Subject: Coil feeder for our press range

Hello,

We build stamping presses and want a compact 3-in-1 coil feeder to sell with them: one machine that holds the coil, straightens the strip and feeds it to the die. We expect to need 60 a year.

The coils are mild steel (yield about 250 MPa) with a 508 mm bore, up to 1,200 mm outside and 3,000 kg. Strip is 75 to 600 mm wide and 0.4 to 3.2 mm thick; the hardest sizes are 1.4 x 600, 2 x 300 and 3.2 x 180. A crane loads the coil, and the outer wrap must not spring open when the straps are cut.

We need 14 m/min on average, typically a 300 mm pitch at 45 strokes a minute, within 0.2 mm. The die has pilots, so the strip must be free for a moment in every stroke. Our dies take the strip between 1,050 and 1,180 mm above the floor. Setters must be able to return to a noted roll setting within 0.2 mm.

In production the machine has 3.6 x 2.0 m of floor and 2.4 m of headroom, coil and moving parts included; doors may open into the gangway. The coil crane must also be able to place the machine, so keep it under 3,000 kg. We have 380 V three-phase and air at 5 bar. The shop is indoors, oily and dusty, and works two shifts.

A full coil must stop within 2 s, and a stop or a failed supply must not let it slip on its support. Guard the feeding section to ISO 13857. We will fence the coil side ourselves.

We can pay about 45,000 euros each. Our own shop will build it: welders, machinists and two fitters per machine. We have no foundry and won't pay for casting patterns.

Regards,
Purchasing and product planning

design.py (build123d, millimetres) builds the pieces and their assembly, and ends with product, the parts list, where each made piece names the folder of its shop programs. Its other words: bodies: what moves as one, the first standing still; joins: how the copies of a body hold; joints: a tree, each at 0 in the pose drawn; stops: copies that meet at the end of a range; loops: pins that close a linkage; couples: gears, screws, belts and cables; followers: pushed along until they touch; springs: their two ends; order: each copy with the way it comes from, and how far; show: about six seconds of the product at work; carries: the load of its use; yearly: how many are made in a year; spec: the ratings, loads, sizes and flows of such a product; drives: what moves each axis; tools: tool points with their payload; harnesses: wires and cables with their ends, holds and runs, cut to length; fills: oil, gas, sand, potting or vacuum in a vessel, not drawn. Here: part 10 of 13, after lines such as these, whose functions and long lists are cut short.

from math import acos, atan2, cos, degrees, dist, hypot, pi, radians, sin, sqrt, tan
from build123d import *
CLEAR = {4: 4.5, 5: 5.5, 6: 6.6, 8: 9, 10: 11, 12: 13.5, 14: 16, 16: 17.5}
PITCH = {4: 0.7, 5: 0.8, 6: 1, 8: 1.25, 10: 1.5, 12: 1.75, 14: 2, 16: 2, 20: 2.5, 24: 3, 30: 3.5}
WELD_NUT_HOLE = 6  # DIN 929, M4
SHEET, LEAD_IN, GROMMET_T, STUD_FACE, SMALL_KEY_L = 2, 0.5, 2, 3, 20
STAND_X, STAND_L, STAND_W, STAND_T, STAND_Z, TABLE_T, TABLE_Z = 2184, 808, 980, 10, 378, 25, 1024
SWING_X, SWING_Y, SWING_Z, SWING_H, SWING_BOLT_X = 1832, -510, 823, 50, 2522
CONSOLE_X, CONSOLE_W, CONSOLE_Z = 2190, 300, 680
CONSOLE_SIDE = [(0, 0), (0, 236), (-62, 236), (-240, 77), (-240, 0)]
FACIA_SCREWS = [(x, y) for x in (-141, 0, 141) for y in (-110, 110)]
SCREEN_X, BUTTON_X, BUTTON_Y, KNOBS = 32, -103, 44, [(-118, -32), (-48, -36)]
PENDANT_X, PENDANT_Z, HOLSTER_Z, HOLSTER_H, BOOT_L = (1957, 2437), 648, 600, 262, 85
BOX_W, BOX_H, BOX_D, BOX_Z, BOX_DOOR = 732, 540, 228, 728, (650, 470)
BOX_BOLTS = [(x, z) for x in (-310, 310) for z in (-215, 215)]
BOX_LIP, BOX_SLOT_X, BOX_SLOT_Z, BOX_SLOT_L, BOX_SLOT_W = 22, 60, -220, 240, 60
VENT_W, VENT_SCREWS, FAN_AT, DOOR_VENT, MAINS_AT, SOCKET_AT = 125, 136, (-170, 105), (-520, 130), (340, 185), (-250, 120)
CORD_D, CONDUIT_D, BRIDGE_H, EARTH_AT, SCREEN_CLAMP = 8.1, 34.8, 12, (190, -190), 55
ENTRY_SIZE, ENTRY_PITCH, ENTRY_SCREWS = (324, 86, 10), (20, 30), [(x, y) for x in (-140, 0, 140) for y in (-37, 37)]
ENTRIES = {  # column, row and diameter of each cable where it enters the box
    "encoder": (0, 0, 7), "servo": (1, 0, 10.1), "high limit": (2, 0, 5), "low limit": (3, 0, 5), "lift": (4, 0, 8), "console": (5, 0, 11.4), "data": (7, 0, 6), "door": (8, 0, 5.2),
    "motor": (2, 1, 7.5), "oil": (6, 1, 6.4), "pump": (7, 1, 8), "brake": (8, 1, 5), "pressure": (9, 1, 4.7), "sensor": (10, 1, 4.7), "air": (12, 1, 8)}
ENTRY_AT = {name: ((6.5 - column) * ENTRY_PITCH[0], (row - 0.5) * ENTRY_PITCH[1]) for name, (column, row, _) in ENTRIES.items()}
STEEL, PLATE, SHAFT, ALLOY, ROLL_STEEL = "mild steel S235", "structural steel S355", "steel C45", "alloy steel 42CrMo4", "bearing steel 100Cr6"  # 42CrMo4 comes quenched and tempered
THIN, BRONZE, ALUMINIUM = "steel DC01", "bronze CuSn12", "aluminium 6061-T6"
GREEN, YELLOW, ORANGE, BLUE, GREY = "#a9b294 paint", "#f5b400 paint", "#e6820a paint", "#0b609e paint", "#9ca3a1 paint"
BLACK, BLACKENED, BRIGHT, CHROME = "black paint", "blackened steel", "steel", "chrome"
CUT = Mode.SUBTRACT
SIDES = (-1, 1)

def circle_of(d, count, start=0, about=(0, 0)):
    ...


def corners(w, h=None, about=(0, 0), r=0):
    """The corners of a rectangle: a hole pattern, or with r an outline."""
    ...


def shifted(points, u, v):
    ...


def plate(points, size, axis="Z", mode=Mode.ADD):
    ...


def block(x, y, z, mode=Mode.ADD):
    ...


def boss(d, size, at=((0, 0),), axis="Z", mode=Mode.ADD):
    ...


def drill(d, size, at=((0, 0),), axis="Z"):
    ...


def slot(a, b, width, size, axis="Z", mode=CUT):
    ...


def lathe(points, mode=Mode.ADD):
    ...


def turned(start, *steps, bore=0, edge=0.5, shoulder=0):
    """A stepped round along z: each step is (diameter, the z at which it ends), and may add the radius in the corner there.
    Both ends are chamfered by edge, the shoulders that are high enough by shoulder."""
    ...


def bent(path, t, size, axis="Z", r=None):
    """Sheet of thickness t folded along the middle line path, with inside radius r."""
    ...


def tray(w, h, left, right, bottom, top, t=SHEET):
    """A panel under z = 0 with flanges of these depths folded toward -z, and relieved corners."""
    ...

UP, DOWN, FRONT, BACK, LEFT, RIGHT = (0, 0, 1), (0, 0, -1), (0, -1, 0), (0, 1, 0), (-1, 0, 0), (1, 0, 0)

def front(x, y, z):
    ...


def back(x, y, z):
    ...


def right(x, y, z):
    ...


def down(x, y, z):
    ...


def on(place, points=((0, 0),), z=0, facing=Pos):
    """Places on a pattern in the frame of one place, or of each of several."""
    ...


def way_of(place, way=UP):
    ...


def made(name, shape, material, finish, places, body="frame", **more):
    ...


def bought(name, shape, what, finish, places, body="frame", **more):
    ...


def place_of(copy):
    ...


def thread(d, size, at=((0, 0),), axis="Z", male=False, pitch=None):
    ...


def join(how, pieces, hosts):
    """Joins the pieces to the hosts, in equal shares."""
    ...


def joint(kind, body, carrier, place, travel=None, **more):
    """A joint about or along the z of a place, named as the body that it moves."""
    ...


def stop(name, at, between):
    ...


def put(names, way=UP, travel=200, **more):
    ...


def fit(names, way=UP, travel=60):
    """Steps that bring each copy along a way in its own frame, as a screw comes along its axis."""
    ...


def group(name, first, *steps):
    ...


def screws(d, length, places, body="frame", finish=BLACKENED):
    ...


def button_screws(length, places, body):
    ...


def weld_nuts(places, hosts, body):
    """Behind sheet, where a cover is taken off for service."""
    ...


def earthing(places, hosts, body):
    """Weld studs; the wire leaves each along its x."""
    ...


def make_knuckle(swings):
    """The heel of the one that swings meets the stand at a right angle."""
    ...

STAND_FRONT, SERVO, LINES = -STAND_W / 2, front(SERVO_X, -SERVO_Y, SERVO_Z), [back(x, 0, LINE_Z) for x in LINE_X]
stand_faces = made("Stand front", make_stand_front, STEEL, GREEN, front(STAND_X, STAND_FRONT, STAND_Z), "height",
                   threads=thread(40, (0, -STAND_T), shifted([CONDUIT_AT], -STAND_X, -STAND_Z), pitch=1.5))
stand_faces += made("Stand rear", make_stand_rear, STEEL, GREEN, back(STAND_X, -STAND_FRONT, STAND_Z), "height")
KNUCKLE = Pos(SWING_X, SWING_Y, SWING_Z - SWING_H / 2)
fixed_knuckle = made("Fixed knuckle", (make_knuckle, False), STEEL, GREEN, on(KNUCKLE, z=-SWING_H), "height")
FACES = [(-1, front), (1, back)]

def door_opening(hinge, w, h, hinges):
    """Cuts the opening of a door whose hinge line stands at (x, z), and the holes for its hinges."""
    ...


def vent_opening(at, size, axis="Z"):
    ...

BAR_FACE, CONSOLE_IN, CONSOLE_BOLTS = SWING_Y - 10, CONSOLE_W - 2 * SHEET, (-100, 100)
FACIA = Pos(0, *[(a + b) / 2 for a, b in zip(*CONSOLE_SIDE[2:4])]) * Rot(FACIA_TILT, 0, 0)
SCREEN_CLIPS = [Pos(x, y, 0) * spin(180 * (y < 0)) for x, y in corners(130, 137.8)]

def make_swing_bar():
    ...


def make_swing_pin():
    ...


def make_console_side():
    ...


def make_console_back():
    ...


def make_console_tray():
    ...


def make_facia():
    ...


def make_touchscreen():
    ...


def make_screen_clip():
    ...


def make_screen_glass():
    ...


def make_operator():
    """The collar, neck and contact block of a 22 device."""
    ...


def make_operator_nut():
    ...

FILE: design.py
def make_mushroom():
    with BuildPart() as p:
        lathe([(0, 9), (10, 9), (10, 18), (20, 18), (20, 27, 4), (0, 30)])
    return p.part


def make_selector_grip():
    with BuildPart() as p:
        turned(9, (25, 14))
        plate(corners(30, 9, r=3), (14, 26))
    return p.part


def make_fluted_grip():
    with BuildPart() as p:
        turned(9, (20, 26), edge=2)
        drill(3, (11, 26), circle_of(21, 12))
    return p.part


def make_holster():
    with BuildPart() as p:
        bent([(-38, 34), (-38, SHEET / 2), (38, SHEET / 2), (38, 34)], SHEET, (0, HOLSTER_H), "Y")
        for s in SIDES:  # the sides end below the loops of cord
            plate(corners(20, 72, (s * 41, HOLSTER_H), 3), (0, 34), mode=CUT)
        slot((-11, HOLSTER_H - 9), (11, HOLSTER_H - 9), 6, (0, SHEET))  # for the cord's strap
        drill(CLEAR[6], (0, SHEET), [(s * 22, SWING_Z + 15 - HOLSTER_Z) for s in SIDES])
    return p.part


def make_holster_shelf():
    top = PENDANT_Z - HOLSTER_Z - SHEET / 2
    with BuildPart() as p:
        bent([(SHEET / 2, 2 * SHEET), (SHEET / 2, 58), (top, 58), (top, 2 * SHEET)], SHEET, 74, "X")
    return p.part


def make_pendant():
    with BuildPart() as p:
        side = [(27, 0, 5), (27, 130), (32, 138), (32, 166), (26, 168), (26, 180, 4)]
        plate(side + [(-q[0], *q[1:]) for q in side[::-1]], (0, 52))
        plate(corners(42, 126, (0, 68), 5), (52, 55))
        block(32, (141, 157), (51.5, 52), CUT)
    return p.part


def make_pendant_button():
    with BuildPart() as p:
        turned(0, (21, 3), (17, 6))
    return p.part


def make_pendant_boot():
    with BuildPart() as p:
        lathe([(0, 0), (12, 0), (8, BOOT_L), (0, BOOT_L)])
    return p.part


CONSOLE = Pos(CONSOLE_X, BAR_FACE, CONSOLE_Z)
DESK, BOLT = CONSOLE * FACIA, front(SWING_BOLT_X, BAR_FACE, SWING_Z)
bar_knuckle = made("Bar knuckle", (make_knuckle, True), STEEL, GREEN, KNUCKLE, "console")
swing_pin = made("Swing pin", make_swing_pin, ALLOY, GREEN, KNUCKLE, "height")
swing_bar = made("Swing bar", make_swing_bar, STEEL, GREEN, front(SWING_X, SWING_Y, SWING_Z), "console")
bar_bolt = screws(10, 40, BOLT, "console bolt")
console_back = made("Console back", make_console_back, THIN, GREY, CONSOLE, "console")
console_tray = made("Console tray", make_console_tray, THIN, GREY, CONSOLE, "console")
console_sides = made("Console side", make_console_side, THIN, GREY, [CONSOLE * right(s * (CONSOLE_W - SHEET) / 2, 0, 0) for s in SIDES], "console")
console_screws = screws(8, 16, [front(CONSOLE_X + x, BAR_FACE - SHEET, SWING_Z) for x in CONSOLE_BOLTS], "console")
facia = made("Facia", make_facia, THIN, "#1f3fa0 paint", DESK, "console")
facia_screws = button_screws(12, on(DESK, FACIA_SCREWS, SHEET), "console")
facia_nuts = weld_nuts(on(DESK, sorted(FACIA_SCREWS, key=lambda at: at[1]), -SHEET, down), console_tray + console_back, "console")
SCREEN = "touchscreen 7 inch, 24 V 8 W"
screen = bought("Touchscreen", make_touchscreen, SCREEN, "black plastic", DESK * Pos(SCREEN_X, 0, SHEET), "console", grams=600)
screen += bought("Screen glass", make_screen_glass, SCREEN, "#4b524a plastic", DESK * Pos(SCREEN_X, 0, SHEET), "console", grams=20)
screen_clips = bought("Screen clip", make_screen_clip, "panel mounting clip with M4 jack screw", "zinc steel", [place_of(screen[0]) * clip for clip in SCREEN_CLIPS], "console", grams=8)
join("weld", bar_knuckle, swing_bar)
join("weld", console_sides * 2, console_back + console_tray)
desk_stud = earthing(CONSOLE * front(-128, -SHEET, 165), console_back, "console")
join("press", swing_pin, fixed_knuckle)
join("clamp", screen_clips, screen[:1])
join("glue", screen[1:], screen[:1])
joint("screw", "console bolt", "height", BOLT, (0, 360 * 10 / PITCH[10]), pitch=PITCH[10], comes_out=True)
joint("hinge", "console", "height", KNUCKLE * down(0, 0, 0), (0, 90), after={"console bolt": 360 * 10 / PITCH[10]})
stop("console", 90, bar_knuckle + stand_faces[:1])


def operator(name, what, head, collar, colour, places, body="console", base=None, grip="head"):
    """22 devices in a 2 sheet, each held by its ring nut or by the base that it screws into. Gives the steps that fit them."""
    cases = bought(name, make_operator, what, collar, places, body, grams=45, threads=thread(22, (0, -14), male=True, pitch=1))
    heads = bought(f"{name} {grip}", head, what, colour, places, body, grams=8)
    steps = [step for pair in zip(cases, heads) for step in fit(list(pair))]
    if base:
        return steps + fit(base, DOWN, 45)
    rings = bought("Operator nut", make_operator_nut, "ring nut M22 x 1", "black plastic", on(places, z=-SHEET, facing=down), body, grams=3, threads=thread(22, (0, 6), pitch=1))
    return steps + fit(rings, UP, 45)


HOLSTERS, PENDANTS = ([front(x, BAR_FACE - out, z) for x in PENDANT_X] for out, z in ((0, HOLSTER_Z), (SHEET, PENDANT_Z)))
holsters = made("Holster", make_holster, THIN, BLACK, HOLSTERS, "console")
holster_shelves = made("Holster shelf", make_holster_shelf, THIN, BLACK, HOLSTERS, "console")
holster_screws = screws(6, 12, on(HOLSTERS, [(s * 22, SWING_Z + 15 - HOLSTER_Z) for s in SIDES], SHEET), "console")
PENDANT = "pendant station with four buttons, 24 V"
pendants = bought("Pendant", make_pendant, PENDANT, "#f0561a plastic", PENDANTS, "console", grams=380)
pendant_buttons = bought("Pendant button", make_pendant_button, PENDANT, "#2f7fd0 plastic", on(PENDANTS, [(0, 26 + 28 * k) for k in range(4)], 55), "console", grams=3)
pendant_boots = bought("Pendant boot", make_pendant_boot, PENDANT, "black rubber", on(PENDANTS, [(0, 180)], 34, back), "console", grams=25)
join("weld", holster_shelves, holsters)
join("rests", pendants, holster_shelves)

CONSOLE_ORDER = [
    *group("console", swing_bar, put(bar_knuckle, LEFT),
           group("desk", console_back, fit(desk_stud, UP, 30), put(console_tray, DOWN), fit(facia_nuts, UP, 15), put(console_sides[:1], LEFT), put(console_sides[1:], RIGHT)), put(["@desk"], FRONT), fit(console_screws, UP, 25),
           *[operator("Mode knob", "selector switch 22, 24 V", shape, "black plastic", "black plastic", on(CONSOLE, [at], CONSOLE_SIDE[1][1]), grip=grip)
             for at, shape, grip in zip(KNOBS, (make_fluted_grip, make_selector_grip), ("fluted head", "head"))],
           *[group(f"holster {k + 1}", [holsters[k]], fit([holster_shelves[k]])) + put([f"@holster {k + 1}"], FRONT) for k in (0, 1)], fit(holster_screws)),
    *put(["@console"], FRONT), *fit(swing_pin, UP, 100), *fit(bar_bolt)]
PENDANT_ORDER = [step for k in (0, 1) for step in put([pendants[k], pendant_boots[k], *pendant_buttons[4 * k:4 * k + 4]], FRONT)]
CONSOLE_CLOSING = [
    *group("facia", facia, group("screen", screen[:1], fit(screen[1:])), put(["@screen"], way_of(DESK)), fit(screen_clips, BACK, 30),
           operator("Stop button", "emergency stop button 22, 24 V", make_mushroom, CHROME, "red plastic", on(DESK, [(BUTTON_X, -BUTTON_Y)], SHEET)),
           operator("Power selector", "lit selector switch 22, off, on and sprung start, 24 V", make_selector_grip, CHROME, "red plastic", on(DESK, [(BUTTON_X, BUTTON_Y)], SHEET))),
    *put(["@facia"], way_of(DESK)), *fit(facia_screws)]


BOX_HINGES, BOX_SCREW_X, ISOLATOR_AT = (-160, 160), (-300, 0, 300), (190, 130)


def make_electrical_box():
    with BuildPart() as p:
        tray(BOX_W, BOX_H, *[BOX_D - 2 * SHEET] * 4)
        drill(CLEAR[8], (-SHEET, 0), BOX_BOLTS)
        drill(22, (-SHEET, 0), [(-EARTH_AT[0], EARTH_AT[1])])
        slot(*circle_of(BOX_SLOT_L, 2, 0, (BOX_SLOT_X, BOX_SLOT_Z)), BOX_SLOT_W, (-SHEET, 0))
        drill(CLEAR[6], (-SHEET, 0), shifted(ENTRY_SCREWS, BOX_SLOT_X, BOX_SLOT_Z))
        drill(WELD_NUT_HOLE, BOX_H, [(x, BOX_LIP / 2 - BOX_D) for x in BOX_SCREW_X], "Y")
        drill(22.3, (-BOX_W / 2, 0), [(ISOLATOR_AT[0], -ISOLATOR_AT[1])], "X")  # 22 hole
        vent_opening((FAN_AT[0], -FAN_AT[1]), (-BOX_W / 2, SHEET - BOX_W / 2), "X")
        drill(20.5, (-BOX_H / 2, 0), [(-x, -z) for x, z in (MAINS_AT, SOCKET_AT)], "Y")
    return p.part


def make_box_face():
    with BuildPart() as p:
        tray(BOX_W + 2 * SHEET + 1, BOX_H + 2 * SHEET, *[BOX_LIP] * 4)
        drill(CLEAR[4], BOX_H + 2 * SHEET, [(x, -BOX_LIP / 2) for x in BOX_SCREW_X], "Y")
        door_opening((BOX_DOOR[0] / 2, 0), *BOX_DOOR, BOX_HINGES)
    return p.part


def make_cable_entry():
    """It shuts the slot from inside the box. A split rubber insert seals and grips each cable, so that plugs can stay on"""
    w, h, t = ENTRY_SIZE
    with BuildPart() as p:
        plate(corners(w, h, r=8), (0, t))
        boss(ENTRY_PITCH[0] - 2, (t, t + GROMMET_T), list(ENTRY_AT.values()))
        for name, (_, _, d) in ENTRIES.items():
            drill(d, (0, t + GROMMET_T), [ENTRY_AT[name]])
        drill(CLEAR[6], (0, t), ENTRY_SCREWS)
    return p.part


BOX = back(STAND_X, -STAND_FRONT, BOX_Z)
box = made("Electrical box", make_electrical_box, THIN, GREY, front(STAND_X, -STAND_FRONT, BOX_Z), "height")
box_face = made("Box face", make_box_face, THIN, GREY, on(BOX, z=BOX_D), "height")
box_screws = screws(8, 16, on(BOX, BOX_BOLTS, SHEET), "height")
face_nuts = weld_nuts([BOX * face(x, -s * (BOX_H / 2 - SHEET), BOX_D - BOX_LIP / 2) for s, face in FACES for x in BOX_SCREW_X], box, "height")
face_screws = button_screws(12, [BOX * face(x, s * (BOX_H / 2 + SHEET), BOX_D - BOX_LIP / 2) for s, face in FACES for x in BOX_SCREW_X], "height")
cable_entry = bought("Cable entry", make_cable_entry, f"split gland plate IP54 with gasket and {len(ENTRIES)} rubber inserts", "black plastic", BOX * Pos(-BOX_SLOT_X, BOX_SLOT_Z, SHEET), "height", material="PA6")
